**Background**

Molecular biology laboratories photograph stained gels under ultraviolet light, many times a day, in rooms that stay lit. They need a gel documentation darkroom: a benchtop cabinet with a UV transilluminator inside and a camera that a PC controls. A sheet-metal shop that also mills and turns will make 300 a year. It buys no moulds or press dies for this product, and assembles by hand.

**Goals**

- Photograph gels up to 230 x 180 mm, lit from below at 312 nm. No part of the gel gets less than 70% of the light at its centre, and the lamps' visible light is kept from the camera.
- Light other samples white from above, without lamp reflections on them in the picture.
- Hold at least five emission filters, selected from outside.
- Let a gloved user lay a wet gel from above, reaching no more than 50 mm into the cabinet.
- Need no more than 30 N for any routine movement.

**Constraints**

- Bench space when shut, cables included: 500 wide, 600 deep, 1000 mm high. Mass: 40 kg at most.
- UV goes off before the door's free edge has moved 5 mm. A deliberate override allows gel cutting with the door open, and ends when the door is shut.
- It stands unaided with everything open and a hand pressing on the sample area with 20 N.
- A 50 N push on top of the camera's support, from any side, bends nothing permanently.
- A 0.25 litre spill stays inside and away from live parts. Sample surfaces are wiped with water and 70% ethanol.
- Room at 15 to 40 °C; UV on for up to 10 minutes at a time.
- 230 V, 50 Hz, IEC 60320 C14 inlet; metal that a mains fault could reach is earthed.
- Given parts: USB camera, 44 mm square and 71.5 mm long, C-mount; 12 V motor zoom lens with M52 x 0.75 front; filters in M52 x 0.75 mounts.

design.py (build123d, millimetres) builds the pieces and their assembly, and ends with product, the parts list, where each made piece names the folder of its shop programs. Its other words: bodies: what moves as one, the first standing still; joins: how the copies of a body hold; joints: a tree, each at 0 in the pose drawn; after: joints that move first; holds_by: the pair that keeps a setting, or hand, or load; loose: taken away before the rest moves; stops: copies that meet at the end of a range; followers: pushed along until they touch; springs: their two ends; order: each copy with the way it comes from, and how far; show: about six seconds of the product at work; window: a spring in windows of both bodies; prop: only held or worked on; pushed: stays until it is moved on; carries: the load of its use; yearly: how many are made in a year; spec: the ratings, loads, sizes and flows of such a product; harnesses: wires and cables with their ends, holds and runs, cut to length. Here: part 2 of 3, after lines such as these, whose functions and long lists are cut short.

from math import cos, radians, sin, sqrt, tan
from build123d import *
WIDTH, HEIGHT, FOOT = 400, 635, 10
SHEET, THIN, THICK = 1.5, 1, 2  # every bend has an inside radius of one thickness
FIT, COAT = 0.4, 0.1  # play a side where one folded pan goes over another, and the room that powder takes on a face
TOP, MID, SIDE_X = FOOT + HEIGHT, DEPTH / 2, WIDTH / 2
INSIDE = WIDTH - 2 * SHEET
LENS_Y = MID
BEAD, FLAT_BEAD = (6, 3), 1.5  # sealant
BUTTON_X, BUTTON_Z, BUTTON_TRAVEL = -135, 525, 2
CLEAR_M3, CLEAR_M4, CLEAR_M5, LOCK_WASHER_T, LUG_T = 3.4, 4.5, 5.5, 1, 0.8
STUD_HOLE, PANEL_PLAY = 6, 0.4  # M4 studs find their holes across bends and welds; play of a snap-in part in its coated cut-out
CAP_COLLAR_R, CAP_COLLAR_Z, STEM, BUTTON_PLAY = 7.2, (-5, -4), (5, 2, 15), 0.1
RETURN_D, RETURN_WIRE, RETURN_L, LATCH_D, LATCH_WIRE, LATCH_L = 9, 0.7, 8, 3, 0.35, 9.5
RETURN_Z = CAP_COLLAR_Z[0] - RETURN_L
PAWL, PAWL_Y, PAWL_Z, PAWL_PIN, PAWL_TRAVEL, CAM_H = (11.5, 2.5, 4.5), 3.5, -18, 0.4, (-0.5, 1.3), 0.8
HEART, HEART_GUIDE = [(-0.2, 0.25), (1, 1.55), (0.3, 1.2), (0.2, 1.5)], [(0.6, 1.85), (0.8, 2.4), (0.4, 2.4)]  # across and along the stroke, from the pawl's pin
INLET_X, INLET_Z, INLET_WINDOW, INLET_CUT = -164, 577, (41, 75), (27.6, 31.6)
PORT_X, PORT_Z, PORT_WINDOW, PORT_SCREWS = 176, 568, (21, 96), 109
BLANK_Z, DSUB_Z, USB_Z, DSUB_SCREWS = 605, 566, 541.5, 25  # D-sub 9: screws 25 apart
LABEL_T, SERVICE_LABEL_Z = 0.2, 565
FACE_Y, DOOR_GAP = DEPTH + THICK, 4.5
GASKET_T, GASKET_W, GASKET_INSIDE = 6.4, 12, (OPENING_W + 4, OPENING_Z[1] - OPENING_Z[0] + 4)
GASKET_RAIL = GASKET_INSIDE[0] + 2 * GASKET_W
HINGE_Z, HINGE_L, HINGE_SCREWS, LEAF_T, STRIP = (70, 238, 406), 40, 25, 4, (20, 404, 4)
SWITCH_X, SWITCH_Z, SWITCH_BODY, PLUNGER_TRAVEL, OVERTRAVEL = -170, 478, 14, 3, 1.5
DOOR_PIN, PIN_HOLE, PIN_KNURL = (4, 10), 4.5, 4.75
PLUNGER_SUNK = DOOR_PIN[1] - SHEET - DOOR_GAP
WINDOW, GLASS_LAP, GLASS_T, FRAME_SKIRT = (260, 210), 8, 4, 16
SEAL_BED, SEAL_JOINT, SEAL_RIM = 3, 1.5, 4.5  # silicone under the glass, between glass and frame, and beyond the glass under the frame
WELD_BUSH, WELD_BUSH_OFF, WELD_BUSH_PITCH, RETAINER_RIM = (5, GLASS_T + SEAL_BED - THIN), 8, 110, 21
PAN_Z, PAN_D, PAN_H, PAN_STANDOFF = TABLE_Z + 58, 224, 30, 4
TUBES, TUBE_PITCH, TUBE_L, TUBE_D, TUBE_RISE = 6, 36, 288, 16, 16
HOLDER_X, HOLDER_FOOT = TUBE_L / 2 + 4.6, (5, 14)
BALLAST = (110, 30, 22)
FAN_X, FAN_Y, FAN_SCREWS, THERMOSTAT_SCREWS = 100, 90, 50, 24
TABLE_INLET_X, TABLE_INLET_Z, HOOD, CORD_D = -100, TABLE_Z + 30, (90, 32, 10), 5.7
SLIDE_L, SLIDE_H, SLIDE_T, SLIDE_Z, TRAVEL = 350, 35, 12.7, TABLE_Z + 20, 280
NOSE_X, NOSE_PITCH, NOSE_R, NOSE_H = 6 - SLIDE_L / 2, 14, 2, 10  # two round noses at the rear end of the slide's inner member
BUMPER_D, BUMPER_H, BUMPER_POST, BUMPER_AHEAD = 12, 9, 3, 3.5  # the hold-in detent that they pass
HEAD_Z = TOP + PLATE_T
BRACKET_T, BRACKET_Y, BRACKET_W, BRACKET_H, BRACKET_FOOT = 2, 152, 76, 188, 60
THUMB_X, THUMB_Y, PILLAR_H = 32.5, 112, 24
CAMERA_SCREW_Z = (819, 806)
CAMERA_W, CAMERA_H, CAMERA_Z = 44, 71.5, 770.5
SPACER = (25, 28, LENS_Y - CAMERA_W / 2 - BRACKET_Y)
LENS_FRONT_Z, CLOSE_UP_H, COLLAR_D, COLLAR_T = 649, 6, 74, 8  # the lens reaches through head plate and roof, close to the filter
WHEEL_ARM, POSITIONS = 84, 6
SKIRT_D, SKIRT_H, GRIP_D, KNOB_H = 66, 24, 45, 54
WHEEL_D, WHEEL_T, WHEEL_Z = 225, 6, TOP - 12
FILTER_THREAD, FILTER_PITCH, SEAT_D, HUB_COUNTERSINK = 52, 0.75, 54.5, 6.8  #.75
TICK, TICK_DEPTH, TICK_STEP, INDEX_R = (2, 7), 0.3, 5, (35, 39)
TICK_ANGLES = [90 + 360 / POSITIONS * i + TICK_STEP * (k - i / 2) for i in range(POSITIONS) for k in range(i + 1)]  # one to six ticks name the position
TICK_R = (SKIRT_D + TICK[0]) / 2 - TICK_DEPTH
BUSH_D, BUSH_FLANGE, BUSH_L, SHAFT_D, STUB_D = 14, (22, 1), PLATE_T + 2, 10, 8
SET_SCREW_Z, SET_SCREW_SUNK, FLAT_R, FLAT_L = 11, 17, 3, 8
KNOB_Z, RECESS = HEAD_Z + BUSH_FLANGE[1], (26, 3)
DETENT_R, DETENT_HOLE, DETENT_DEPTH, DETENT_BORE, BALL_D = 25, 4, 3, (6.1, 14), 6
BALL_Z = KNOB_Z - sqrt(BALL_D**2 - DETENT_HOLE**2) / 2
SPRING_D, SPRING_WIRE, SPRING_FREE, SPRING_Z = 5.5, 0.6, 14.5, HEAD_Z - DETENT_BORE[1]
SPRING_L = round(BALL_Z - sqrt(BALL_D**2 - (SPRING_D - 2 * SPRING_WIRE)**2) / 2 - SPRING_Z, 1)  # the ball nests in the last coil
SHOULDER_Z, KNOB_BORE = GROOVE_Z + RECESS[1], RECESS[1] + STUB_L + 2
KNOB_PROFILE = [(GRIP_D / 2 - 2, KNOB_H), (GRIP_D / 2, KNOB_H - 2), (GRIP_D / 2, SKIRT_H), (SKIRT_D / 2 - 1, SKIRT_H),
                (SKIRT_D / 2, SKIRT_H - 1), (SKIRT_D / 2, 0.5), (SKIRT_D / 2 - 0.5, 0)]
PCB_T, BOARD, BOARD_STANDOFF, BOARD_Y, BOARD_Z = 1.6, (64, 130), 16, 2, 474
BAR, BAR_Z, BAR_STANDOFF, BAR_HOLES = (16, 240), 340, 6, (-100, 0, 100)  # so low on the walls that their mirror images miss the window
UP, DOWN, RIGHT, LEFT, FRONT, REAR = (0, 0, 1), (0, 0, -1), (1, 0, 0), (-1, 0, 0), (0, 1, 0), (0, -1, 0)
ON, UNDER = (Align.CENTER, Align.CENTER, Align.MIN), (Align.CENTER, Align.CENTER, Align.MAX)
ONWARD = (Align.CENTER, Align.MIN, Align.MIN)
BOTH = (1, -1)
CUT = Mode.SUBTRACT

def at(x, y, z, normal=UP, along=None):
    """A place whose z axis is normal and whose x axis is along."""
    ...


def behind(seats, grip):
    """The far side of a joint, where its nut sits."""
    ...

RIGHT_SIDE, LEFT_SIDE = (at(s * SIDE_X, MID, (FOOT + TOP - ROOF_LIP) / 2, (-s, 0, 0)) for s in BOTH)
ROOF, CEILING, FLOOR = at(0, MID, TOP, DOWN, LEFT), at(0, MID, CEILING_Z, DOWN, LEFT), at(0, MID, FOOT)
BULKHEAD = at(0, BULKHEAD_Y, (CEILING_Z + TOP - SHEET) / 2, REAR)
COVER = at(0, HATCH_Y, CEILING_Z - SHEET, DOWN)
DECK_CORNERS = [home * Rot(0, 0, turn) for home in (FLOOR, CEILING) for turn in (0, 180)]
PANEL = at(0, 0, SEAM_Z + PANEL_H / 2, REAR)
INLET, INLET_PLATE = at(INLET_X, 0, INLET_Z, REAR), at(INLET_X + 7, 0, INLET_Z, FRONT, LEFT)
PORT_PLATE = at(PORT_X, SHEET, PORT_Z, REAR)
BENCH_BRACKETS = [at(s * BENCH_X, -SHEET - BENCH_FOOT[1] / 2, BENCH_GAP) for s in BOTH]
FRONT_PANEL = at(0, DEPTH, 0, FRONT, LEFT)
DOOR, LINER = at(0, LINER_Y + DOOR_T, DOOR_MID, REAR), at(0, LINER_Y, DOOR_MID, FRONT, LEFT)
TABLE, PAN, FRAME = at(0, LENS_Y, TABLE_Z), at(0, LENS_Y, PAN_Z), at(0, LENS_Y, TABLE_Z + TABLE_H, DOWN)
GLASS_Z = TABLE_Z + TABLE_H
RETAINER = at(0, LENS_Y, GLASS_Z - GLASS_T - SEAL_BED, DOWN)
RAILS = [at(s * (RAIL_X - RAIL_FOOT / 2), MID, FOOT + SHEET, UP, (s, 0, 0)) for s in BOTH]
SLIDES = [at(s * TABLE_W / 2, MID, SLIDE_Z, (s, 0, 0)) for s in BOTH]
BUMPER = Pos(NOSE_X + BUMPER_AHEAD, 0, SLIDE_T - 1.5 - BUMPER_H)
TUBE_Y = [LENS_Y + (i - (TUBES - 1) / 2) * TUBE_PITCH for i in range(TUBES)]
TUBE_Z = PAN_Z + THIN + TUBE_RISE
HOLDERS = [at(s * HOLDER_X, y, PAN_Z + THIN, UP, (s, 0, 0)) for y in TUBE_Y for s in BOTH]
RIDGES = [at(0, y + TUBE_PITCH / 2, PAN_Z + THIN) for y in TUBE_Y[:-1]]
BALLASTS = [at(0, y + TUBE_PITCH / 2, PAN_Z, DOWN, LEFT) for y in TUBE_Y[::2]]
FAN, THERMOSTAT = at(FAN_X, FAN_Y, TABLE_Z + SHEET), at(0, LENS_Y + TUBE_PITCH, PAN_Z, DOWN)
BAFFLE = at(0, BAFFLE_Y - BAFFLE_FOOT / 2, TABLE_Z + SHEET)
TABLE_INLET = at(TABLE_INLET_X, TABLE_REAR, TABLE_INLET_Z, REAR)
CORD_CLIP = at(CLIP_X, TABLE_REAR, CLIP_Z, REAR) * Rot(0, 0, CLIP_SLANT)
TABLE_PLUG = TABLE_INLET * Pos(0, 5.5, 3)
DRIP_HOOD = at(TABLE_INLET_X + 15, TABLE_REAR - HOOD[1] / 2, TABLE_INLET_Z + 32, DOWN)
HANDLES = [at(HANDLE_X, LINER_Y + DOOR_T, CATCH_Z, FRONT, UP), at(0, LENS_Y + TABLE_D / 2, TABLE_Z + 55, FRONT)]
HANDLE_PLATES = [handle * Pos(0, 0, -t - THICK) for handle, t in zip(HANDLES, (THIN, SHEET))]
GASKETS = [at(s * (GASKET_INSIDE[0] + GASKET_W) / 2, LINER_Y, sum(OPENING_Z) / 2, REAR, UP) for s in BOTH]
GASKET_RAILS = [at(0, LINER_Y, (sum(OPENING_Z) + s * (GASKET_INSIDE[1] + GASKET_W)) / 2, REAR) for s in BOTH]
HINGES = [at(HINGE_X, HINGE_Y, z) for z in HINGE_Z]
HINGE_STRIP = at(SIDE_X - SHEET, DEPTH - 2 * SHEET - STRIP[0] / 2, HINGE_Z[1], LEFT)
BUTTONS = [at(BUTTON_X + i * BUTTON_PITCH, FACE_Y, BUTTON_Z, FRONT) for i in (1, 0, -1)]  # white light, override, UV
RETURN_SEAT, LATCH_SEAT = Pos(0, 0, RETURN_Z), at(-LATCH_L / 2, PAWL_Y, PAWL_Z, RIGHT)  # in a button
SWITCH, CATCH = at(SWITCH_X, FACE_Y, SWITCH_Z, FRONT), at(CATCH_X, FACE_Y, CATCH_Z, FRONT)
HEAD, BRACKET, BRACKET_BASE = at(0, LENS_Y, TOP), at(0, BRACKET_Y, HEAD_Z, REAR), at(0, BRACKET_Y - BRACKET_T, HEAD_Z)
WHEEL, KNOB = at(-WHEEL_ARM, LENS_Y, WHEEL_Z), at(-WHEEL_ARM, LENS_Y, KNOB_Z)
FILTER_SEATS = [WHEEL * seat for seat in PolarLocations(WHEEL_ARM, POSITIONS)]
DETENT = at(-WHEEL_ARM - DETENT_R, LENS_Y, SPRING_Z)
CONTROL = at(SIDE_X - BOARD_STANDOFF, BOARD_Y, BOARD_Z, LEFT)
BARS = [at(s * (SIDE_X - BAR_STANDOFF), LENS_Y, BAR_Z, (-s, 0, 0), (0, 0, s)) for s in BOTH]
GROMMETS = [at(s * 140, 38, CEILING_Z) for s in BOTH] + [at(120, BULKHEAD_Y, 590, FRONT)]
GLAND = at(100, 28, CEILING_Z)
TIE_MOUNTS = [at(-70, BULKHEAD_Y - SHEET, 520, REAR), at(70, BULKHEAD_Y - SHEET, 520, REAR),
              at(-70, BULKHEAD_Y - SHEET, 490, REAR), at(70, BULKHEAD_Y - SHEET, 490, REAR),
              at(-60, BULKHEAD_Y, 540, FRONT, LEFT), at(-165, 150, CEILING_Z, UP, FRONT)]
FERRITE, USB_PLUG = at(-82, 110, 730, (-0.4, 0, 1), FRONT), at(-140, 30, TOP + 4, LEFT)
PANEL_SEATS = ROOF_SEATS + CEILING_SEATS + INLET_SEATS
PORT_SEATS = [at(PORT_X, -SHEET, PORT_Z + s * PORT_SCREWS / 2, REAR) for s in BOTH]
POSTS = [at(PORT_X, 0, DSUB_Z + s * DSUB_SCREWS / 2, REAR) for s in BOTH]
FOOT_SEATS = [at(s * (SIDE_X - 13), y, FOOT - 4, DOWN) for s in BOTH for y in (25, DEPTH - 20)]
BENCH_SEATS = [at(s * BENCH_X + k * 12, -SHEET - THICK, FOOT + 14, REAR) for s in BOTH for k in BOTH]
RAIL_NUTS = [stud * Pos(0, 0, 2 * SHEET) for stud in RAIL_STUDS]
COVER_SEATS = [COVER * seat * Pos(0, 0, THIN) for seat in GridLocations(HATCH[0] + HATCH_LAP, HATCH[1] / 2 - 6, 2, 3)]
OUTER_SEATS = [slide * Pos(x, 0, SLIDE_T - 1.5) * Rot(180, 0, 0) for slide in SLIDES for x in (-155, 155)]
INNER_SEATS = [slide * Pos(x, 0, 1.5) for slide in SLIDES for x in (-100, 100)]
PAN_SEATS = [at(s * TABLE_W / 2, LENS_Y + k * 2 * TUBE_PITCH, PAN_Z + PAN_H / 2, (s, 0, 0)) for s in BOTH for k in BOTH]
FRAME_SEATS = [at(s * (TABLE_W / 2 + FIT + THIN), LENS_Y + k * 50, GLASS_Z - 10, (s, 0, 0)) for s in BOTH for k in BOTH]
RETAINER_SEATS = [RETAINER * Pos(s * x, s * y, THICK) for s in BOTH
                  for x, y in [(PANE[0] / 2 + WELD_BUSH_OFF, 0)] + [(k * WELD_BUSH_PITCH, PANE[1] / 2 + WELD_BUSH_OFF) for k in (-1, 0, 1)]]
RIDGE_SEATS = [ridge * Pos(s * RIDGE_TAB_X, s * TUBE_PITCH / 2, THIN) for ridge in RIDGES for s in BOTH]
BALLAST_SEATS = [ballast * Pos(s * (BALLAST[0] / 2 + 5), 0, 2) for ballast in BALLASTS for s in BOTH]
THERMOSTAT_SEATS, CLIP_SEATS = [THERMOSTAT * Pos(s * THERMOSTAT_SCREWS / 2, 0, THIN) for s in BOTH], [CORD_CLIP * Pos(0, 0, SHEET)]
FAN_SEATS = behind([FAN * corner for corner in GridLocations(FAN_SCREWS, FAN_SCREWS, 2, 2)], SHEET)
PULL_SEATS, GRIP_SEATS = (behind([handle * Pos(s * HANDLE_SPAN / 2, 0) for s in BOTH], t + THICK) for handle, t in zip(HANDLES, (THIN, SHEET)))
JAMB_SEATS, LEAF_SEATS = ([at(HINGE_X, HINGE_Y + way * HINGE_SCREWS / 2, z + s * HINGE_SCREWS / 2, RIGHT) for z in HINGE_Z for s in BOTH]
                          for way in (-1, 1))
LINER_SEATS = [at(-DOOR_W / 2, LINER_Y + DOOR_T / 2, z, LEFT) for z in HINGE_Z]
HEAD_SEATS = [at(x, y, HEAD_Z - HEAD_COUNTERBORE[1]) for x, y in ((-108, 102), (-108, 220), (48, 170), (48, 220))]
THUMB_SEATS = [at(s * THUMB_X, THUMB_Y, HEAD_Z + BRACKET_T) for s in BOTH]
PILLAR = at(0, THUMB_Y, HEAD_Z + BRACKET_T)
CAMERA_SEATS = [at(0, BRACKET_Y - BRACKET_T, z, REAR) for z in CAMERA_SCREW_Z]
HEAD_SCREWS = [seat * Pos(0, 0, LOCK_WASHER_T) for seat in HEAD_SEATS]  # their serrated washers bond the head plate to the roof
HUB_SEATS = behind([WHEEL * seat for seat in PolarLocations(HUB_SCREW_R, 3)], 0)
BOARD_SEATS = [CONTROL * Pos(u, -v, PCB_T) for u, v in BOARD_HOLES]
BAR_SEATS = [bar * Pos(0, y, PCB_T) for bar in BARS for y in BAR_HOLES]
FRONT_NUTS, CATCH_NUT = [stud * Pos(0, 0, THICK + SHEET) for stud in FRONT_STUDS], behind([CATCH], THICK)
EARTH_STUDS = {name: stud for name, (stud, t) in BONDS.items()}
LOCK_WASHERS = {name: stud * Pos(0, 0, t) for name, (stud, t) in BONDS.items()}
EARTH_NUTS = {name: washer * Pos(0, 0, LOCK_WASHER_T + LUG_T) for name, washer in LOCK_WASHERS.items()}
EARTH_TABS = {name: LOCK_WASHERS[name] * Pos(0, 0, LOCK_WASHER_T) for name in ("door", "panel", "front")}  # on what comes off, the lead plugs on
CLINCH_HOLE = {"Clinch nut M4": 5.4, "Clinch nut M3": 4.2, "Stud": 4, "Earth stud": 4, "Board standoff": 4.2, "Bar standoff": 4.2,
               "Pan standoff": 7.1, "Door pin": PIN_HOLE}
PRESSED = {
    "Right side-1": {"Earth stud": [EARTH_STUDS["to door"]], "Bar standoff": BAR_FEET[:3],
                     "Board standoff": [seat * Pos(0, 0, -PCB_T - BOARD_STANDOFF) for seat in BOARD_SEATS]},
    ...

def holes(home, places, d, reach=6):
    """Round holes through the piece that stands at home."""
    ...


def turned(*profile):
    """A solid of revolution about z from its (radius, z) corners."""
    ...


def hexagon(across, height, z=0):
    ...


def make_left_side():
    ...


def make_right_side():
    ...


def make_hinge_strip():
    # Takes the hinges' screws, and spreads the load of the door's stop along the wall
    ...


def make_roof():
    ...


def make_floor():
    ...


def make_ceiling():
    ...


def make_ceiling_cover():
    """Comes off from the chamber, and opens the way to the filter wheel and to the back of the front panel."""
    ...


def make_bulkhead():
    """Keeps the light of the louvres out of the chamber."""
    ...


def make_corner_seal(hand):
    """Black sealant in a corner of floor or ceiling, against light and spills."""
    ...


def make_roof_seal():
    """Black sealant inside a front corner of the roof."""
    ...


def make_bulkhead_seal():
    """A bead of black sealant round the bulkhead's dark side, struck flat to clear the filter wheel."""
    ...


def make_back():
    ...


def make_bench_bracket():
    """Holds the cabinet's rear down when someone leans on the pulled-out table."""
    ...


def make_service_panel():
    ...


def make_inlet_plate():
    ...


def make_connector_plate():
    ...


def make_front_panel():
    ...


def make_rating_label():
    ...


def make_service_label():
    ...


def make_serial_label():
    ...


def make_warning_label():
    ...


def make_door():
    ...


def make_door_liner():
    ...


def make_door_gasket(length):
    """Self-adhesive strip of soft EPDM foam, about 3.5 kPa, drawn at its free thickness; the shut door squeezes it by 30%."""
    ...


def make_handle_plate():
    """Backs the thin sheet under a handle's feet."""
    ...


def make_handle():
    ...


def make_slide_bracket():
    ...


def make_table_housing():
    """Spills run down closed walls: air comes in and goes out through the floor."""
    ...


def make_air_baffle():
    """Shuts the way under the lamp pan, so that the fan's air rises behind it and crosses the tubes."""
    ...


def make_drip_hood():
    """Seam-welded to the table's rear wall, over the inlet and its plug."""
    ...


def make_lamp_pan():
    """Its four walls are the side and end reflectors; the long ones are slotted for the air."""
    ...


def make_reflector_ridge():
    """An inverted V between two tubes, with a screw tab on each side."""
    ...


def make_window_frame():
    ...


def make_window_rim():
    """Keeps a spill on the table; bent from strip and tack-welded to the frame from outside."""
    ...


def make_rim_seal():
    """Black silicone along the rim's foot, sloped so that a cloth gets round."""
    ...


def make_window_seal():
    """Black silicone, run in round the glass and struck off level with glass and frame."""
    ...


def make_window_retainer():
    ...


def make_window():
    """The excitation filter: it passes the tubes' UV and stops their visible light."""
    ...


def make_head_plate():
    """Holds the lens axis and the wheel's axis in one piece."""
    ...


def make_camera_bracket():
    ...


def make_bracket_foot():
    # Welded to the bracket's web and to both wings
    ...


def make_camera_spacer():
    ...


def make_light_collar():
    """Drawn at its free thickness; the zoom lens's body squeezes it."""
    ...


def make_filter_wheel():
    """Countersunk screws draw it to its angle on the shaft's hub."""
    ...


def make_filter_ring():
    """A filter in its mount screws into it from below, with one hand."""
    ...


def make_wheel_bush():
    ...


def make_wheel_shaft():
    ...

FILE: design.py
def make_selector_knob():
    with BuildPart() as knob:
        add(turned((0, 0), (0, KNOB_H), *KNOB_PROFILE))
        Cylinder(RECESS[0] / 2, RECESS[1], align=ON, mode=CUT)
        Cylinder(STUB_D / 2, KNOB_BORE, align=ON, mode=CUT)
        with PolarLocations(DETENT_R, POSITIONS):
            Cylinder(DETENT_HOLE / 2, DETENT_DEPTH, align=ON, mode=CUT)
        with Locations(*[Rot(0, 0, angle) * Pos(TICK_R, 0) for angle in TICK_ANGLES]):
            Cylinder(TICK[0] / 2, TICK[1], align=ON, mode=CUT)
        with Locations(at(0, SKIRT_D / 2, SET_SCREW_Z, FRONT)):
            CounterBoreHole(2.5, CLEAR_M5 / 2, SET_SCREW_SUNK, SKIRT_D / 2)  # M5
    return knob.part


def make_detent_spring():
    return turned((SPRING_D / 2 - SPRING_WIRE, 0), (SPRING_D / 2, 0), (SPRING_D / 2, SPRING_L), (SPRING_D / 2 - SPRING_WIRE, SPRING_L))


# Boards
def make_control_board():
    with BuildPart() as board:
        Box(*BOARD, PCB_T, align=(Align.MIN, Align.MAX, Align.MIN))
        holes(CONTROL, BOARD_SEATS, 3.2)
        for x, z, pitch, d in ((9.1, DSUB_Z, DSUB_SCREWS, 3.2), (7.8, USB_Z, 12, 2.3)):  # the sockets' lugs
            with Locations((x, BOARD_Z - z)), GridLocations(0, pitch, 1, 2):
                Hole(d / 2)
    return board.part


def make_led_bar():
    with BuildPart() as board:
        Box(*BAR, PCB_T, align=ON)
        holes(BARS[0], BAR_SEATS[:3], 3.2)
    return board.part


# Standard parts
def make_screw(d, length, *head, key=0):
    """The head is given by its (radius, z) corners, from the rim to the top."""
    with BuildPart() as screw:
        add(turned((0, -length), (0.38 * d, -length), (d / 2, 0.12 * d - length), (d / 2, min(0, head[0][1])), *head, (0, head[-1][1])))
        if key:
            add(hexagon(key, -0.33 * d, head[-1][1]), mode=CUT)
    return screw.part


def make_button_screw(d, length):
    return make_screw(d, length, (0.95 * d, 0), (0.95 * d, 0.1 * d), (0.85 * d, 0.25 * d), (0.65 * d, 0.43 * d), (0.4 * d, 0.55 * d), key=(d + 1) / 2)


def make_tapping_screw(d, length):
    return turned((0, -length), (0.1 * d, -length), (d / 2, 0.8 * d - length), (d / 2, 0), (0.95 * d, 0), (0.95 * d, 0.48 * d), (0.6 * d, 0.83 * d), (0, 0.83 * d))


def make_hexagon_bolt():
    with BuildPart() as bolt:
        add(hexagon(7, 2.8))
        Cylinder(2, 25, align=UNDER)
    return bolt.part


def make_nut(d, across, height):
    with BuildPart() as nut:
        add(hexagon(across, height))
        Hole(d / 2)
    return nut.part


def make_flange_nut():
    with BuildPart() as nut:
        Cylinder(5, 0.8, align=ON)
        add(hexagon(7, 4.5))
        Hole(2)
    return nut.part


def make_earth_tab():
    """A 6.3 blade, joggled clear of the sheet."""
    with BuildPart() as tab:
        Cylinder(4, LUG_T, align=ON)
        with BuildSketch(Plane.XZ):
            Polygon((0, 0), (5, 0), (8, 3), (16, 3), (16, 3 + LUG_T), (7.7, 3 + LUG_T), (4.7, LUG_T), (0, LUG_T), align=None)
        extrude(amount=6.3 / 2, both=True)
        Hole(4.3 / 2)
    return tab.part


def make_cord_clip():
    with BuildPart() as clip:
        with Locations((0, 3)):
            Box(12, 16, SHEET, align=ON)
        with Locations(at(0, 11, CORD_D / 2 + SHEET, RIGHT)):
            Cylinder(CORD_D / 2 + SHEET - 0.1, 12)
            Cylinder(CORD_D / 2, 12, mode=CUT)
        Hole(CLEAR_M4 / 2)
    return clip.part


def make_sleeve(bore, outside, height):
    return turned((bore / 2, 0), (outside / 2, 0), (outside / 2, height), (bore / 2, height))


def make_clinch_nut(d, shank, body, height):
    return turned((d / 2, -0.9), (shank / 2, -0.9), (shank / 2, 0), (body / 2, 0), (body / 2, height), (d / 2, height))


def make_door_pin():
    """Its knurled head is pressed flush into the sheet."""
    with BuildPart() as pin:
        Cylinder(DOOR_PIN[0] / 2, DOOR_PIN[1], align=ON)
        Cylinder(PIN_KNURL / 2, SHEET, align=ON)
    return pin.part


def make_circlip():
    with BuildPart() as clip:
        add(make_sleeve(8, 16, 1))
        Box(8, 6.8, 1, align=(Align.MIN, Align.CENTER, Align.MIN), mode=CUT)
    return clip.part


def make_thumb_screw(length, flutes_z, *head):
    with BuildPart() as knob:
        add(make_screw(5, length, *head))
        with Locations((0, 0, flutes_z)), PolarLocations(11.2, 30):
            Cylinder(0.7, 15, align=ON, mode=CUT)
    return knob.part


def make_pillar():
    with BuildPart() as pillar:
        add(hexagon(10, PILLAR_H))
        Cylinder(2.5, 10, align=UNDER)
        with Locations((0, 0, PILLAR_H)):
            Hole(2.5, 13)
    return pillar.part


def make_jack_post():
    with BuildPart() as post:
        add(hexagon(4.75, 4.7))
        Cylinder(1.42, 6, align=UNDER)  # 4-40 UNC
        with Locations((0, 0, 4.7)):
            Hole(1.42, 4)
    return post.part


def make_gland():
    with BuildPart() as gland:
        add(turned((2.8, -8), (6, -8), (6, 5.5), (8.4, 5.5), (8.4, 16), (6, 22), (2.8, 22)))
        add(make_nut(12, 15, 3.5))
    return gland.part


def make_grommet(bundle):
    """Its membrane is pierced, and closes round the wires against the light."""
    r = bundle / 2
    return turned((r, -SHEET), (4.5, -2), (4.5, -4), (8, -4), (8, -SHEET), (6, -SHEET), (6, 0), (8, 0), (8, 2.5), (4.5, 2.5), (4.5, 0.5), (r, 0))


def make_tie_mount():
    with BuildPart() as mount:
        Box(19, 19, 1.5, align=ON)
        Box(9, 5, 4.5, align=ON)
        with Locations((0, 0, 1.5)):
            Box(5, 5, 1.8, align=ON, mode=CUT)
    return mount.part


# Bought units
def snap_body(w, h, depth, sheet):
    """The body of a panel part below z = 0, with a barb on two sides that catches behind the sheet."""
    with BuildPart() as body:
        Box(w, h, depth, align=UNDER)
        with BuildSketch(Plane.YZ):
            Polygon((-h / 2 - 0.6, -sheet), (-h / 2, -sheet - 3), (h / 2, -sheet - 3), (h / 2 + 0.6, -sheet), align=None)
        extrude(amount=w / 4, both=True)
    return body.part


def make_mains_inlet():
    """IEC 60320 C14 with a drawer for a 5 x 20 fuse."""
    with BuildPart() as inlet:
        add(snap_body(INLET_CUT[0] - PANEL_PLAY, INLET_CUT[1] - PANEL_PLAY, 20, SHEET + 2 * COAT))
        with BuildSketch():
            RectangleRounded(31, 34, 1.5)
        extrude(amount=3)
        with BuildSketch(Plane.XY.offset(3)) as mouth:
            with Locations((0, 5.5)):
                Rectangle(24.5, 16.5)
            chamfer(mouth.vertices().group_by(Axis.Y)[-1], 4.5)
        extrude(amount=-17, mode=CUT)
        with BuildSketch(Plane.XY.offset(3)):
            with Locations((0, -9.5)):
                Rectangle(26, 11)
                Rectangle(25, 10, mode=CUT)
        extrude(amount=-1.5, mode=CUT)
        for x, y, length in ((-7, 3.5, 12), (7, 3.5, 12), (0, 7.5, 15)):
            with Locations((x, y, -14)):
                Box(2, 4, length, align=ON)
        with Locations((-9, 0, -20), (9, 0, -20), (0, 9, -20)):
            Box(0.8, 4.8, 7, align=UNDER)
    return inlet.part


def make_lens_socket():
    """D-sub 9, right-angled; z = 0 is the face of its flange."""
    with BuildPart() as socket:
        Box(12.8, 31, 12.5, align=UNDER)
        with BuildSketch():
            RectangleRounded(7.9, 16.3, 2)
        extrude(amount=6)
        with GridLocations(0, DSUB_SCREWS, 1, 2):
            Hole(1.42, 6)
    return socket.part


def make_lens_plug():
    with BuildPart() as plug:
        with BuildSketch():
            RectangleRounded(16, 33.5, 3)
        extrude(amount=24)
        with BuildSketch(Plane.XY.offset(24)):
            RectangleRounded(16, 18, 3)
        with BuildSketch(Plane.XY.offset(36)):
            RectangleRounded(11, 12, 3)
        loft()
        with BuildSketch():
            RectangleRounded(9.4, 17.8, 2)
        extrude(amount=-5.9)
        with BuildSketch():
            RectangleRounded(8.1, 16.5, 2)
        extrude(amount=-5.9, mode=CUT)
        with GridLocations(0, DSUB_SCREWS, 1, 2):
            Hole(1.5)
    return plug.part


def make_usb_socket():
    with BuildPart() as socket:
        Box(11, 12, 16, align=UNDER)
        Box(7.8, 8.5, 9, align=UNDER, mode=CUT)
        Box(3.2, 5.6, 9, align=UNDER)
    return socket.part


def latch_pocket():
    """Half in the pawl and half in the button's body, so that the spring in it centres the pawl from either side."""
    with Locations(LATCH_SEAT):
        Cylinder((LATCH_D + BUTTON_PLAY) / 2, LATCH_L, align=ON, mode=CUT)


def make_button():
    """The groove round the cap is its light ring. The cap's collar runs between two shoulders, above the return spring."""
    room, seat, low = CAP_COLLAR_R + BUTTON_PLAY, RETURN_D / 2 + 0.3, CAP_COLLAR_Z[0] - BUTTON_TRAVEL
    return turned((0, -24), (9, -24), (9, -12), (9.5, -12), (9.5, 0), (11, 0), (11, 1), (10.4, 1.4), (7.8, -0.5), (7.8, -1.5), (6.6, -1.5),
                  (6.6, CAP_COLLAR_Z[1]), (room, CAP_COLLAR_Z[1]), (room, low), (seat, low), (seat, RETURN_Z), (0, RETURN_Z))


def make_button_cap():
    low, high = CAP_COLLAR_Z
    return turned((0, low), (CAP_COLLAR_R, low), (CAP_COLLAR_R, high), (6.5, high), (6.5, 0.5), (6, 1), (0, 1))


def make_latching_button():
    """Its base guides the cap's stem and, across it, the pawl."""
    with BuildPart() as button:
        add(make_button())
        with BuildSketch(Plane.XY.offset(CAP_COLLAR_Z[0])):
            Rectangle(STEM[0] - 2, 2 * (PAWL_Y - PAWL[1]))
            with Locations((0, -STEM[1] / 2)):
                Rectangle(STEM[0] + BUTTON_PLAY, STEM[1] + BUTTON_PLAY)
        extrude(amount=-STEM[2] - BUTTON_TRAVEL - 0.5, mode=CUT)
        with Locations(*[(x, PAWL_Y - PAWL[1] / 2, PAWL_Z) for x in PAWL_TRAVEL]):
            Box(*[size + BUTTON_PLAY for size in PAWL], mode=CUT)
        latch_pocket()
    return button.part


def make_latching_cap():
    """One press leads the pawl's pin over the heart cam into its notch; the next lets it out on the other side."""
    with BuildPart() as cap:
        add(make_button_cap())
        with Locations((0, -STEM[1] / 2, CAP_COLLAR_Z[0])):
            Box(*STEM, align=UNDER)
        with BuildSketch(Plane.XZ), Locations((0, PAWL_Z)):
            Polygon(*HEART, align=None)
            Polygon(*HEART_GUIDE, align=None)
        extrude(amount=-CAM_H)
    return cap.part


def make_button_pawl():
    with BuildPart() as pawl:
        with Locations(at(0, PAWL_Y, PAWL_Z, REAR)):
            Box(PAWL[0], PAWL[2], PAWL[1], align=ON)
            Cylinder(PAWL_PIN / 2, PAWL_Y - BUTTON_PLAY, align=ON)
        latch_pocket()
    return pawl.part


def make_return_spring():
    return make_sleeve(RETURN_D - 2 * RETURN_WIRE, RETURN_D, RETURN_L)


def make_pawl_spring():
    return make_sleeve(LATCH_D - 2 * LATCH_WIRE, LATCH_D, LATCH_L)


def make_door_switch():
    """Its plunger lies sunk in a mouth that the door's pin enters and a finger doesn't."""
    with BuildPart() as switch:
        add(snap_body(SWITCH_BODY, SWITCH_BODY, 26, THICK + 2 * COAT))
        Box(17, 17, 1.5, align=ON)
        Hole(3.5, PLUNGER_SUNK + 6)
        with Locations((0, 0, -PLUNGER_SUNK - 10 - OVERTRAVEL)):
            Cylinder(4.6, 2 + PLUNGER_TRAVEL + OVERTRAVEL, align=ON, mode=CUT)
    return switch.part


def make_hinge_leaf(way, knuckles, seats):
    """One half of a surface hinge; the leaves meet face to face at 180 degrees."""
    with BuildPart() as leaf:
        with Locations((-LEAF_T / 2, way * 12.25)):
            Box(LEAF_T, 15.5, HINGE_L)
        for z, length in knuckles:
            with Locations((0, 0, z)):
                Cylinder(4, length)
                with Locations((-2, way * 3)):
                    Box(4, 6, length)
        if way > 0:
            Cylinder(2, HINGE_L)
        else:
            Hole(2.05)
        with Locations(*[HINGES[0].inverse() * seat for seat in seats]):
            CounterSinkHole(CLEAR_M4 / 2, 4.5, LEAF_T, 90)
    return leaf.part


def make_outer_slide():
    """The fixed member of a 35 x 12.7 ball slide, with its two end stops and the post for its detent."""
    with BuildPart() as member:
        with BuildSketch(Plane.YZ):
            with Locations((0, 2.5)):
                Rectangle(SLIDE_H, SLIDE_T - 2.5, align=(Align.CENTER, Align.MIN))
                Rectangle(22.2, SLIDE_T - 4, align=(Align.CENTER, Align.MIN), mode=CUT)
            with Locations((0, 6.5)):
                Rectangle(28.2, 3.2, mode=CUT)
        extrude(amount=SLIDE_L / 2, both=True)
        with Locations(*[(x - SLIDE_L / 2, s * 7, 5) for x in (2, TRAVEL + 10) for s in BOTH]):
            Box(4, 3, SLIDE_T - 6.5, align=ON)
        with Locations(BUMPER):
            Cylinder(BUMPER_POST / 2, BUMPER_H, align=ON)
        holes(SLIDES[0], OUTER_SEATS[:2], CLEAR_M4)
        holes(SLIDES[0], INNER_SEATS[:2], 9, 15)
    return member.part


def make_inner_slide():
    with BuildPart() as member:
        with BuildSketch(Plane.YZ.offset(4 - SLIDE_L / 2)):
            Rectangle(22, 8, align=(Align.CENTER, Align.MIN))
            with Locations((0, 6.5)):
                Rectangle(28, 3)
            with Locations((0, 1.5)):
                Rectangle(19, 8, align=(Align.CENTER, Align.MIN), mode=CUT)
        extrude(amount=SLIDE_L - 4)
        with BuildSketch(), Locations((NOSE_X, 0)):
            Rectangle(2 * NOSE_R, 22)
            Rectangle(2 * NOSE_R, NOSE_PITCH, mode=CUT)
            with GridLocations(0, NOSE_PITCH, 1, 2):
                Circle(NOSE_R)
        extrude(amount=NOSE_H)
        holes(SLIDES[0], INNER_SEATS[:2], CLEAR_M4)
        holes(SLIDES[0], OUTER_SEATS[:2], 9, 15)
    return member.part


def make_slide_detent():
    """Greased rubber of 60 Shore A, bonded to its post and drawn at its free size; the inner member's noses squeeze past it and rest behind it."""
    return make_sleeve(BUMPER_POST, BUMPER_D, BUMPER_H)


def make_lamp_holder():
    """G5: the pins drop down the slot and are twisted a quarter turn."""
    with BuildPart() as holder:
        add(snap_body(*HOLDER_FOOT, 13, THIN))
        Box(8, 18, TUBE_RISE + 8, align=ON)
        with Locations(at(-4, 0, TUBE_RISE, RIGHT)):
            Cylinder(3.6, 7, align=ON, mode=CUT)
            Box(2.6, 10, 7, align=ONWARD, mode=CUT)
    return holder.part


def make_uv_tube():
    """T5 with G5 caps."""
    with BuildPart() as tube:
        Cylinder(TUBE_D / 2, TUBE_L)
        with GridLocations(4.75, 0, 2, 1):
            Cylinder(1.2, TUBE_L + 14)
    return tube.part


def make_ballast():
    with BuildPart() as ballast:
        Box(*BALLAST, align=ON)
        Box(BALLAST[0] + 20, 12, 2, align=ON)
        holes(BALLASTS[0], BALLAST_SEATS[:2], CLEAR_M3)
    return ballast.part


def make_fan():
    with BuildPart() as fan:
        with BuildSketch():
            RectangleRounded(60, 60, 4)
            Circle(28.5, mode=CUT)
            Circle(13)
            with PolarLocations(20, 4, 45):
                Rectangle(20, 3)
            with GridLocations(FAN_SCREWS, FAN_SCREWS, 2, 2):
                Circle(4.3 / 2, mode=CUT)
        extrude(amount=25)
    return fan.part


def make_thermostat():
    with BuildPart() as thermostat:
        with BuildSketch():
            SlotCenterToCenter(THERMOSTAT_SCREWS, 7)
            with GridLocations(THERMOSTAT_SCREWS, 0, 2, 1):
                Circle(CLEAR_M3 / 2, mode=CUT)
        extrude(amount=THIN)
        Cylinder(8, 11, align=ON)
        with Locations((0, 0, 11)), GridLocations(0, 10, 1, 2):
            Box(4.8, 0.8, 7, align=ON)
    return thermostat.part


def make_table_plug():
    """IEC 60320 C13, angled; z = 0 is the inlet's face, and the cord leaves toward +x."""
    with BuildPart() as plug:
        with BuildSketch() as nose:
            Rectangle(23.5, 15.5)
            chamfer(nose.vertices().group_by(Axis.Y)[-1], 4.5)
            with Locations((-7, -2), (7, -2), (0, 2)):
                Rectangle(2.4, 4.6, mode=CUT)
        extrude(amount=-16.5)
        with BuildSketch(), Locations((6, 0)):
            RectangleRounded(40, 20, 4)
        extrude(amount=20)
        with Locations(at(26, 0, 10, RIGHT)):
            Cone(6.5, 4.5, 18, align=ON)
    return plug.part


def make_emission_filter():
    """In its mount; z = 0 is the shoulder."""
    r = FILTER_THREAD / 2
    return turned((0, 0), (r - 2, 0), (r - 2, -4), (r + 1, -4), (r + 1, 0), (r, 0), (r, 2.5), (0, 2.5))


def make_camera():
    with BuildPart() as camera:
        with BuildSketch():
            RectangleRounded(CAMERA_W, CAMERA_W, 3)
        extrude(amount=CAMERA_H)
        Hole(12.7, 17.5)  # C-mount, down to the sensor
        for z, d in zip(CAMERA_SCREW_Z, (4, 3)):
            with Locations(at(0, -CAMERA_W / 2, z - CAMERA_Z, REAR)):
                Hole(d / 2, 8.5)
    return camera.part


def make_zoom_lens():
    """z = 0 is the C-mount shoulder; the front takes M52 x 0.75."""
    length = CAMERA_Z - LENS_FRONT_Z
    with BuildPart() as lens:
        add(turned((0, 3.8), (12.7, 3.8), (12.7, 0), (16, 0), (16, -4), (27.5, -4), (27.5, -length),
                   (26, -length), (26, 4 - length), (0, 4 - length)))
        with Locations((0, 0, -4)):
            Box(66, 66, 100, align=UNDER)
        with Locations((0, 42, -18)):
            Box(50, 18, 84, align=UNDER)  # motor housing, turned away from the selector knob
        fillet(lens.edges().filter_by(Axis.Z).filter_by(lambda edge: edge.length > 80 and abs(edge.center().X) > 30), 5)
    return lens.part


def make_usb_plug():
    with BuildPart() as plug:
        with BuildSketch():
            RectangleRounded(16, 8, 2)
        extrude(amount=28)
        with Locations((0, 0, 28)):
            Box(12, 4.5, 12, align=ON)
    return plug.part


def make_gel():
    with BuildPart() as gel:
        Box(100, 70, 7, align=ON)
        with Locations((0, -26, 2)), GridLocations(9, 0, 10, 1):
            Box(5, 1.5, 5, align=ON, mode=CUT)
    return gel.part


# Copies of the fasteners, in the order in which they are numbered
PLACES = {fastener: [place for sheet in PRESSED.values() for place in sheet.get(fastener, [])] for fastener in CLINCH_HOLE} | {
    "Screw M4x6": OUTER_SEATS + INNER_SEATS + PAN_SEATS + FRAME_SEATS + LINER_SEATS + COVER_SEATS + CLIP_SEATS,
    "Screw M4x8": PANEL_SEATS + BENCH_SEATS, "Screw M4x10": FOOT_SEATS, "Screw M4x12": PULL_SEATS + GRIP_SEATS,
    "Screw M3x6": PORT_SEATS + BOARD_SEATS + BAR_SEATS + RIDGE_SEATS + BALLAST_SEATS + RETAINER_SEATS, "Screw M3x5": THERMOSTAT_SEATS,
    "Hinge screw": JAMB_SEATS + LEAF_SEATS, "Flange nut": FRONT_NUTS + RAIL_NUTS, "Nut M4": CATCH_NUT,
    "Lock washer": [*LOCK_WASHERS.values(), *HEAD_SEATS], "Earth tab": list(EARTH_TABS.values()), "Earth nut": list(EARTH_NUTS.values())}


def each(places, piece):
    return [place * piece for place in places]


if __name__ == "__main__":
    assembly = Compound(children=[
        FLOOR * make_floor(),  # Floor-1
        LEFT_SIDE * make_left_side(),  # Left side-1
        RIGHT_SIDE * make_right_side(),  # Right side-1
        HINGE_STRIP * make_hinge_strip(),  # Hinge strip-1
        ROOF * make_roof(),  # Roof-1
        CEILING * make_ceiling(),  # Ceiling-1
        COVER * make_ceiling_cover(),  # Ceiling cover-1
        BULKHEAD * make_bulkhead(),  # Bulkhead-1

        BULKHEAD * Pos(0, 0, -FLAT_BEAD) * make_bulkhead_seal(),  # Bulkhead seal-1
        *each(DECK_CORNERS, make_corner_seal(1)),  # Right corner seal
        *each(DECK_CORNERS, make_corner_seal(-1)),  # Left corner seal
        *each([ROOF * Pos(s * INSIDE / 2, MID - SHEET) * Rot(0, 0, 45 - 45 * s) for s in BOTH], make_roof_seal()),  # Roof seal
        at(0, 0, FOOT, REAR) * make_back(),  # Back-1
        PANEL * make_service_panel(),  # Service panel-1
        INLET_PLATE * make_inlet_plate(),  # Inlet plate-1
        PORT_PLATE * make_connector_plate(),  # Connector plate-1
        FRONT_PANEL * make_front_panel(),  # Front panel-1
        *each([at(-157, -SHEET, z, REAR) for z in (519, 480.5)], make_rating_label()),  # Rating label
        at(0, -SHEET, SERVICE_LABEL_Z, REAR) * make_service_label(),  # Service label-1
        at(0, -SHEET, 537, REAR) * make_serial_label(),  # Serial label-1
        at(PORT_X - 1, -SHEET, 497, REAR) * make_warning_label(),  # Warning label-1
        *each(FOOT_SEATS, turned((2.2, -4), (12.5, -4), (11, FOOT - 4), (5, FOOT - 4), (5, 0), (2.2, 0))),  # Foot
        *each(BENCH_BRACKETS, make_bench_bracket()),  # Bench bracket
        DOOR * make_door(),  # Door-1
        LINER * make_door_liner(),  # Door liner-1
        *each(GASKETS, make_door_gasket(GASKET_INSIDE[1])),  # Door gasket
        *each(GASKET_RAILS, make_door_gasket(GASKET_RAIL)),  # Door gasket rail
        *each(HANDLES, make_handle()),  # Handle
        *each(HANDLE_PLATES, make_handle_plate()),  # Handle plate
        *each(HINGES, make_hinge_leaf(-1, [(-15, 10), (15, 10)], JAMB_SEATS[:2])),  # Hinge fixed leaf
        *each(HINGES, make_hinge_leaf(1, [(0, 19.8)], LEAF_SEATS[:2])),  # Hinge door leaf
        CATCH * make_screw(4, 8, (8, 0), (8, DOOR_GAP)),  # Door magnet-1
        SWITCH * make_door_switch(),  # Door switch-1
        SWITCH * Pos(0, 0, -PLUNGER_SUNK) * turned((0, -10), (4.5, -10), (4.5, -8), (3.4, -8), (3.4, 0), (0, 0)),  # Door switch plunger-1
        *each(BUTTONS[::2], make_latching_button()),  # Button
        *each(BUTTONS[::2], make_latching_cap()),  # Button cap
        *each([button * RETURN_SEAT for button in BUTTONS[::2]], make_return_spring()),  # Button spring
        *each(BUTTONS[::2], make_button_pawl()),  # Button pawl
        *each([button * LATCH_SEAT for button in BUTTONS[::2]], make_pawl_spring()),  # Pawl spring
        BUTTONS[1] * make_button(),  # Override button-1
        BUTTONS[1] * make_button_cap(),  # Override cap-1
        BUTTONS[1] * RETURN_SEAT * make_return_spring(),  # Override spring-1
        *each(behind(BUTTONS, THICK), Rot(0, 0, 30) * make_nut(19, 22, 3)),  # Button nut
        *each(RAILS, make_slide_bracket()),  # Slide bracket
        *each(SLIDES, make_outer_slide()),  # Outer slide
        *each(SLIDES, make_inner_slide()),  # Inner slide
        *each([slide * BUMPER for slide in SLIDES], make_slide_detent()),  # Slide detent
        TABLE * make_table_housing(),  # Table housing-1
        BAFFLE * make_air_baffle(),  # Air baffle-1
        DRIP_HOOD * make_drip_hood(),  # Drip hood-1
        PAN * make_lamp_pan(),  # Lamp pan-1
        *each(RIDGES, make_reflector_ridge()),  # Reflector ridge
        *each(HOLDERS, make_lamp_holder()),  # Lamp holder
        *each([at(0, y, TUBE_Z, RIGHT) for y in TUBE_Y], make_uv_tube()),  # UV tube
        *each(BALLASTS, make_ballast()),  # Ballast
        FAN * make_fan(),  # Fan-1
        THERMOSTAT * make_thermostat(),  # Thermostat-1
        TABLE_PLUG * make_table_plug(),  # Table plug-1
        CORD_CLIP * make_cord_clip(),  # Cord clip-1
        FRAME * make_window_frame(),  # Window frame-1
        at(0, LENS_Y, GLASS_Z) * make_window_rim(),  # Window rim-1
        at(0, LENS_Y, GLASS_Z) * make_rim_seal(),  # Rim seal-1
        at(0, LENS_Y, GLASS_Z - GLASS_T - SEAL_BED) * make_window_seal(),  # Window seal-1
        *each(behind(RETAINER_SEATS, THICK), turned((1.5, 0), (WELD_BUSH[0] / 2, 0), (WELD_BUSH[0] / 2, WELD_BUSH[1]), (0, WELD_BUSH[1]), (0, 5), (1.5, 5))),  # Weld bush
        RETAINER * make_window_retainer(),  # Window retainer-1
        at(0, LENS_Y, GLASS_Z - GLASS_T) * make_window(),  # Window-1
        at(0, LENS_Y, GLASS_Z) * make_gel(),  # Gel-1
        HEAD * make_head_plate(),  # Head plate-1
        at(-WHEEL_ARM, LENS_Y, HEAD_Z) * make_wheel_bush(),  # Wheel bush-1
        WHEEL * Pos(0, 0, WHEEL_T) * make_wheel_shaft(),  # Wheel shaft-1
        WHEEL * make_filter_wheel(),  # Filter wheel-1
        *each(FILTER_SEATS, make_filter_ring()),  # Filter ring
        FILTER_SEATS[0] * make_emission_filter(),  # Emission filter-1
        KNOB * make_circlip(),  # Circlip-1
        KNOB * make_selector_knob(),  # Selector knob-1
        KNOB * at(0, FLAT_R + 10, SET_SCREW_Z, FRONT) * make_screw(5, 10, (2.45, 0), key=2.5),  # Set screw-1
        DETENT * make_detent_spring(),  # Detent spring-1
        DETENT * Pos(0, 0, BALL_Z - SPRING_Z) * Sphere(BALL_D / 2),  # Detent ball-1
        BRACKET * make_camera_bracket(),  # Camera bracket-1
        BRACKET_BASE * make_bracket_foot(),  # Bracket foot-1
        at(0, BRACKET_Y + SPACER[2], sum(CAMERA_SCREW_Z) / 2, REAR) * make_camera_spacer(),  # Camera spacer-1
        at(0, LENS_Y, CAMERA_Z) * make_camera(),  # Camera-1
        at(0, LENS_Y, CAMERA_Z) * make_zoom_lens(),  # Zoom lens-1
        at(0, LENS_Y, LENS_FRONT_Z) * turned((0, -CLOSE_UP_H), (27.5, -CLOSE_UP_H), (27.5, 0), (26, 0), (26, 2.5), (0, 2.5)),  # Close-up lens-1
        at(0, LENS_Y, HEAD_Z) * make_light_collar(),  # Light collar-1
        *each(THUMB_SEATS, make_thumb_screw(10, 20, (6.5, 0), (6.5, 16), (10, 22), (11, 22), (11, 24), (10.2, 24), (10.2, 27))),  # Thumb screw
        PILLAR * make_pillar(),  # Pillar-1
        PILLAR * Pos(0, 0, PILLAR_H + LUG_T) * make_thumb_screw(10, 12, (7, 0), (7, 9), (11, 13), (11, 23.5), (9.5, 25)),  # Knurled knob-1
        CAMERA_SEATS[0] * make_sleeve(4.3, 9, 0.8),  # Washer-1
        CAMERA_SEATS[0] * Pos(0, 0, 0.8 + LUG_T) * make_hexagon_bolt(),  # Camera bolt-1
        CAMERA_SEATS[1] * make_button_screw(3, 25),  # Camera screw-1
        CONTROL * make_control_board(),  # Control board-1
        *each(BARS, make_led_bar()),  # LED bar
        *each([INLET, TABLE_INLET], make_mains_inlet()),  # Mains inlet
        at(PORT_X, SHEET, DSUB_Z, REAR) * make_lens_socket(),  # Lens socket-1
        at(PORT_X + 0.9, -0.5, USB_Z, REAR) * make_usb_socket(),  # USB socket-1
        at(PORT_X, 0, BLANK_Z, REAR) * turned((0, -4), (4.4, -4), (5.1, -SHEET), (4.7, -SHEET), (4.7, 0), (6, 0), (5.5, 1.5), (0, 1.8)),  # Blanking plug-1
        *each(POSTS, make_jack_post()),  # Jack post
        at(PORT_X, -4.7, DSUB_Z, REAR) * make_lens_plug(),  # Lens plug-1
        *each([post * Pos(0, 0, 28.7) for post in POSTS], make_screw(2.84, 27.5, (3.2, 0), (3.2, 12), (2.6, 13), key=2)),  # Plug screw
        FERRITE * make_sleeve(4.5, 17, 24),  # Ferrite-1
        USB_PLUG * make_usb_plug(),  # Camera plug-1
        *each(GROMMETS[:2], make_grommet(3.2)),  # Grommet
        GROMMETS[2] * make_grommet(5.4),  # Bulkhead grommet-1
        GLAND * make_gland(),  # Cable gland-1
        *each(behind([GLAND], SHEET), make_nut(12, 18, 6)),  # Gland nut
        *each(TIE_MOUNTS, make_tie_mount()),  # Tie mount
        *each(PLACES["Clinch nut M4"], make_clinch_nut(4, 5.4, 7.9, 2)),  # Clinch nut M4
        *each(PLACES["Clinch nut M3"], make_clinch_nut(3, 4.2, 6.3, 1.5)),  # Clinch nut M3
        *each(PLACES["Stud"], Cylinder(2, 10, align=ON)),  # Stud
        *each(PLACES["Earth stud"], Cylinder(2, 10, align=ON)),  # Earth stud
        *each(PLACES["Lock washer"], make_sleeve(4.3, 8, LOCK_WASHER_T)),  # Lock washer
        *each(PLACES["Earth tab"], make_earth_tab()),  # Earth tab
        *each(PLACES["Earth nut"], make_nut(4, 7, 3.2)),  # Earth nut
        *each(PLACES["Board standoff"], make_sleeve(3, 4.2, BOARD_STANDOFF)),  # Board standoff
        *each(PLACES["Bar standoff"], make_sleeve(3, 4.2, BAR_STANDOFF)),  # Bar standoff
        *each(PLACES["Pan standoff"], make_sleeve(4, CLINCH_HOLE["Pan standoff"], PAN_STANDOFF)),  # Pan standoff
        *each(PLACES["Door pin"], make_door_pin()),  # Door pin
        *each(PLACES["Screw M4x6"], make_button_screw(4, 6)),  # Screw M4x6
        *each(PLACES["Screw M4x8"], make_button_screw(4, 8)),  # Screw M4x8
        *each(PLACES["Screw M4x10"], make_button_screw(4, 10)),  # Screw M4x10
        *each(PLACES["Screw M4x12"], make_button_screw(4, 12)),  # Screw M4x12
        *each(PLACES["Screw M3x6"], make_button_screw(3, 6)),  # Screw M3x6
        *each(PLACES["Screw M3x5"], make_button_screw(3, 5)),  # Screw M3x5
        *each(HUB_SEATS, make_screw(3, 10, (1.52, -1.84), (3.36, 0), key=2)),  # Hub screw
        *each(HEAD_SCREWS, make_screw(4, 16, (3.5, 0), (3.5, 4), key=3)),  # Head screw
        *each(PLACES["Hinge screw"], make_screw(4, 10, (2.02, -2.48), (4.5, 0), key=2.5)),  # Hinge screw
        *each(FAN_SEATS, make_tapping_screw(4.8, 13)),  # Fan screw
        *each(PLACES["Flange nut"], make_flange_nut()),  # Flange nut
        *each(PLACES["Nut M4"], make_nut(4, 7, 3.2)),  # Nut M4
    ])


def copies(piece, count):
    return [f"{piece}-{i + 1}" for i in range(count)]


def named(piece, places):
    return [f"{piece}-{PLACES[piece].index(place) + 1}" for place in places]


def pressed_in(sheet):
    return [name for fastener, places in PRESSED[sheet].items() for name in named(fastener, places)]


def point(place, x=0, y=0, z=0):
    return [round(v, 2) for v in (place * Pos(x, y, z)).position]


def normal(place):
    return tuple(round(v) for v in Plane(place).z_dir)


def put(names, way=UP, travel=40, **more):
    return {"put": [names] if isinstance(names, str) else names, "from": way, "travel": travel, **more}


def led_in(names, *path):
    return {"put": [names] if isinstance(names, str) else names, "path": path}


def driven(piece, places, travel=20):
    """Steps that put fasteners in along their own axes."""
    return [put(named(piece, [p for p in places if normal(p) == way]), way, travel) for way in dict.fromkeys(map(normal, places))]


def group(name, first, *steps):
    return {"group": name, "steps": [{"put": [first]}, *steps]}


def clinched(sheet, *steps):
    """A sheet with its fasteners pressed in, built aside."""
    return group(sheet, sheet, *[step for fastener, places in PRESSED[sheet].items() for step in driven(fastener, places)], *steps)


def washer_of(bond):
    return named("Lock washer", [LOCK_WASHERS[bond]])[0]


def nut_of(bond):
    return named("Earth nut", [EARTH_NUTS[bond]])[0]


def on_stud(bond):
    return [washer_of(bond), *named("Earth tab", [tab for name, tab in EARTH_TABS.items() if name == bond]), nut_of(bond)]


def earthing(bond):
    """Steps for what goes on an earth stud; a lead with a lug is laid between washer and nut."""
    return [put(name, normal(EARTH_STUDS[bond]), 20) for name in on_stud(bond)]


def through_bay(names, rise=15):
    return led_in(names, [0, 0, rise], [0, -60, 0])


def poured(names):
    return {"put": names, "in_place": "poured"}


def made(name, material, finish, **more):
    return {name: {"folder": name.lower().replace(" ", "_"), "material": material, "finish": finish, **more}}


def bought(what, finish, material, grams, *threads):
    return {"bought": what, "finish": finish, "material": material, "grams": grams, "threads": threads}


def thread(male, d, pitch, start, end, x=0, y=0):
    return {"male": male, "d": d, "pitch": pitch, "from": [x, y, start], "to": [x, y, end]}


def act(name, joint, start, stop, grip, place, by, *curve, source="worked"):
    return {"act": name, "joint": joint, "from": start, "to": stop, "grip": grip, "at": place, "hold": "Floor-1", "by": by, "curve": curve, "source": source}


STEEL, STAINLESS, ALUMINIUM = "steel DC01", "stainless steel 304", "aluminium 6061-T6"
BLACK, GREY, PLASTIC, ANODISED = "#141416 paint", "#d4d6d2 paint", "#1c1c1e plastic", "#18181a anodised"
HINGE, SLIDE = "surface hinge 40 x 40, holes 25 x 25, 180 degrees", "ball slide 35 x 12.7 x 350, 280 travel, with hold-in detent"
LATCHING, MOMENTARY = (f"stainless push button 19 mm, {action}, 24 V 2 A, sprung, with 12 V light ring" for action in (
    "latching, operating force 5.5 N, springs 1 N/mm, free length 10", "momentary, operating force 5 N, spring 1 N/mm, free length 11"))
INTERLOCK = "door switch with shrouded plunger, changeover, sprung, 24 V 2 A"
SPRING_FEEL = ["Override spring-1"], [0, 3], [BUTTON_TRAVEL, 5]
LATCH_FEELS = [([f"Button spring-{i}", f"Pawl spring-{i}", [f"Button pawl-{i}", f"Button cap-{i}"]], [0, 2], [1.4, 5.5], [1.6, 3.5], [BUTTON_TRAVEL, 4.7])
               for i in (1, 2)]
HOLD_IN = [[f"Slide detent-{i}", f"Inner slide-{i}"] for i in (1, 2)]
USB_LEAD = "camera lead with moulded-on ferrite and USB-A plug"
BUTTON_JOINTS = ("white light", "override", "uv")
BUTTON_BODIES, BUTTON_CAPS = ("Button-1", "Override button-1", "Button-2"), ("Button cap-1", "Override cap-1", "Button cap-2")
BUTTON_SPRINGS = ("Button spring-1", "Override spring-1", "Button spring-2")
LATCHES = list(zip((1, 2), BUTTON_JOINTS[::2], BUTTONS[::2]))
SEALANT = ["Bulkhead seal-1", *copies("Right corner seal", 4), *copies("Left corner seal", 4), *copies("Roof seal", 2)]
GASKET_STRIPS = copies("Door gasket", 2) + copies("Door gasket rail", 2)
TUBE_STEPS = [put(f"UV tube-{i + 1}", turn={"at": [0, y, TUBE_Z], "axis": RIGHT, "angle": 90}) for i, y in enumerate(TUBE_Y)]


def plug_on(ref, **more):
    return {"board": "Control board-1", "ref": ref, **more}


def end(copy, by, place, out, **more):
    return {"on": copy, "by": by, "at": place, "out": out, **more}


def tie(number, bundle):
    mount = TIE_MOUNTS[number - 1]
    return {"tie": f"Tie mount-{number}", "at": point(mount, z=4.7 + bundle / 2), "along": [round(v) for v in Plane(mount).x_dir]}


def earth(bond, out):
    washer = LOCK_WASHERS[bond]
    return end(*named("Earth stud", [EARTH_STUDS[bond]]), "ring M4", point(washer, z=LOCK_WASHER_T), out, row=normal(washer))


def earth_tab(bond):
    tab = EARTH_TABS[bond]
    return end(*named("Earth tab", [tab]), "spade 6.3", point(tab, 16, 0, 3.4), [round(v) for v in Plane(tab).x_dir])


def inlet_ends(copy, inlet):
    return {"inlet": end(copy, "spade 4.8", point(inlet, z=-27), FRONT, pins={"L": point(inlet, -9, 0, -27), "N": point(inlet, 9, 0, -27)}),
            "pin": end(copy, "spade 4.8", point(inlet, 0, 9, -27), FRONT)}


def coil(step):
    """A point of the camera cable's coil, which leans on the roof beside the bracket."""
    angle, turn = radians(60 * step), step / 6
    return -112 - 4 * turn + 36 * cos(angle), 92 + 42 * sin(angle), 678 + 6 * turn + 28 * cos(angle)


def draped(start, length, stop, *places):
    """A loose lead on the roof, led in a fair curve through the places."""
    curve = Spline(*places)
    steps = round(curve.length / 12)
    return {"via": [start, length, *[[round(v, 1) for v in curve @ (i / steps)] for i in range(steps + 1)], stop]}


SIGNAL, LIVE, NEUTRAL, EARTH = "AWG24", "0.75 mm2 brown", "0.75 mm2 blue", "0.75 mm2 green-yellow"
WEB_Y = BRACKET_Y - BRACKET_T
FRONT_NETS = {"+12V": "red", "WHITE": "white", "SHUT": "orange", "OPEN": "grey", "HOLD": "yellow", "GND": "black"}
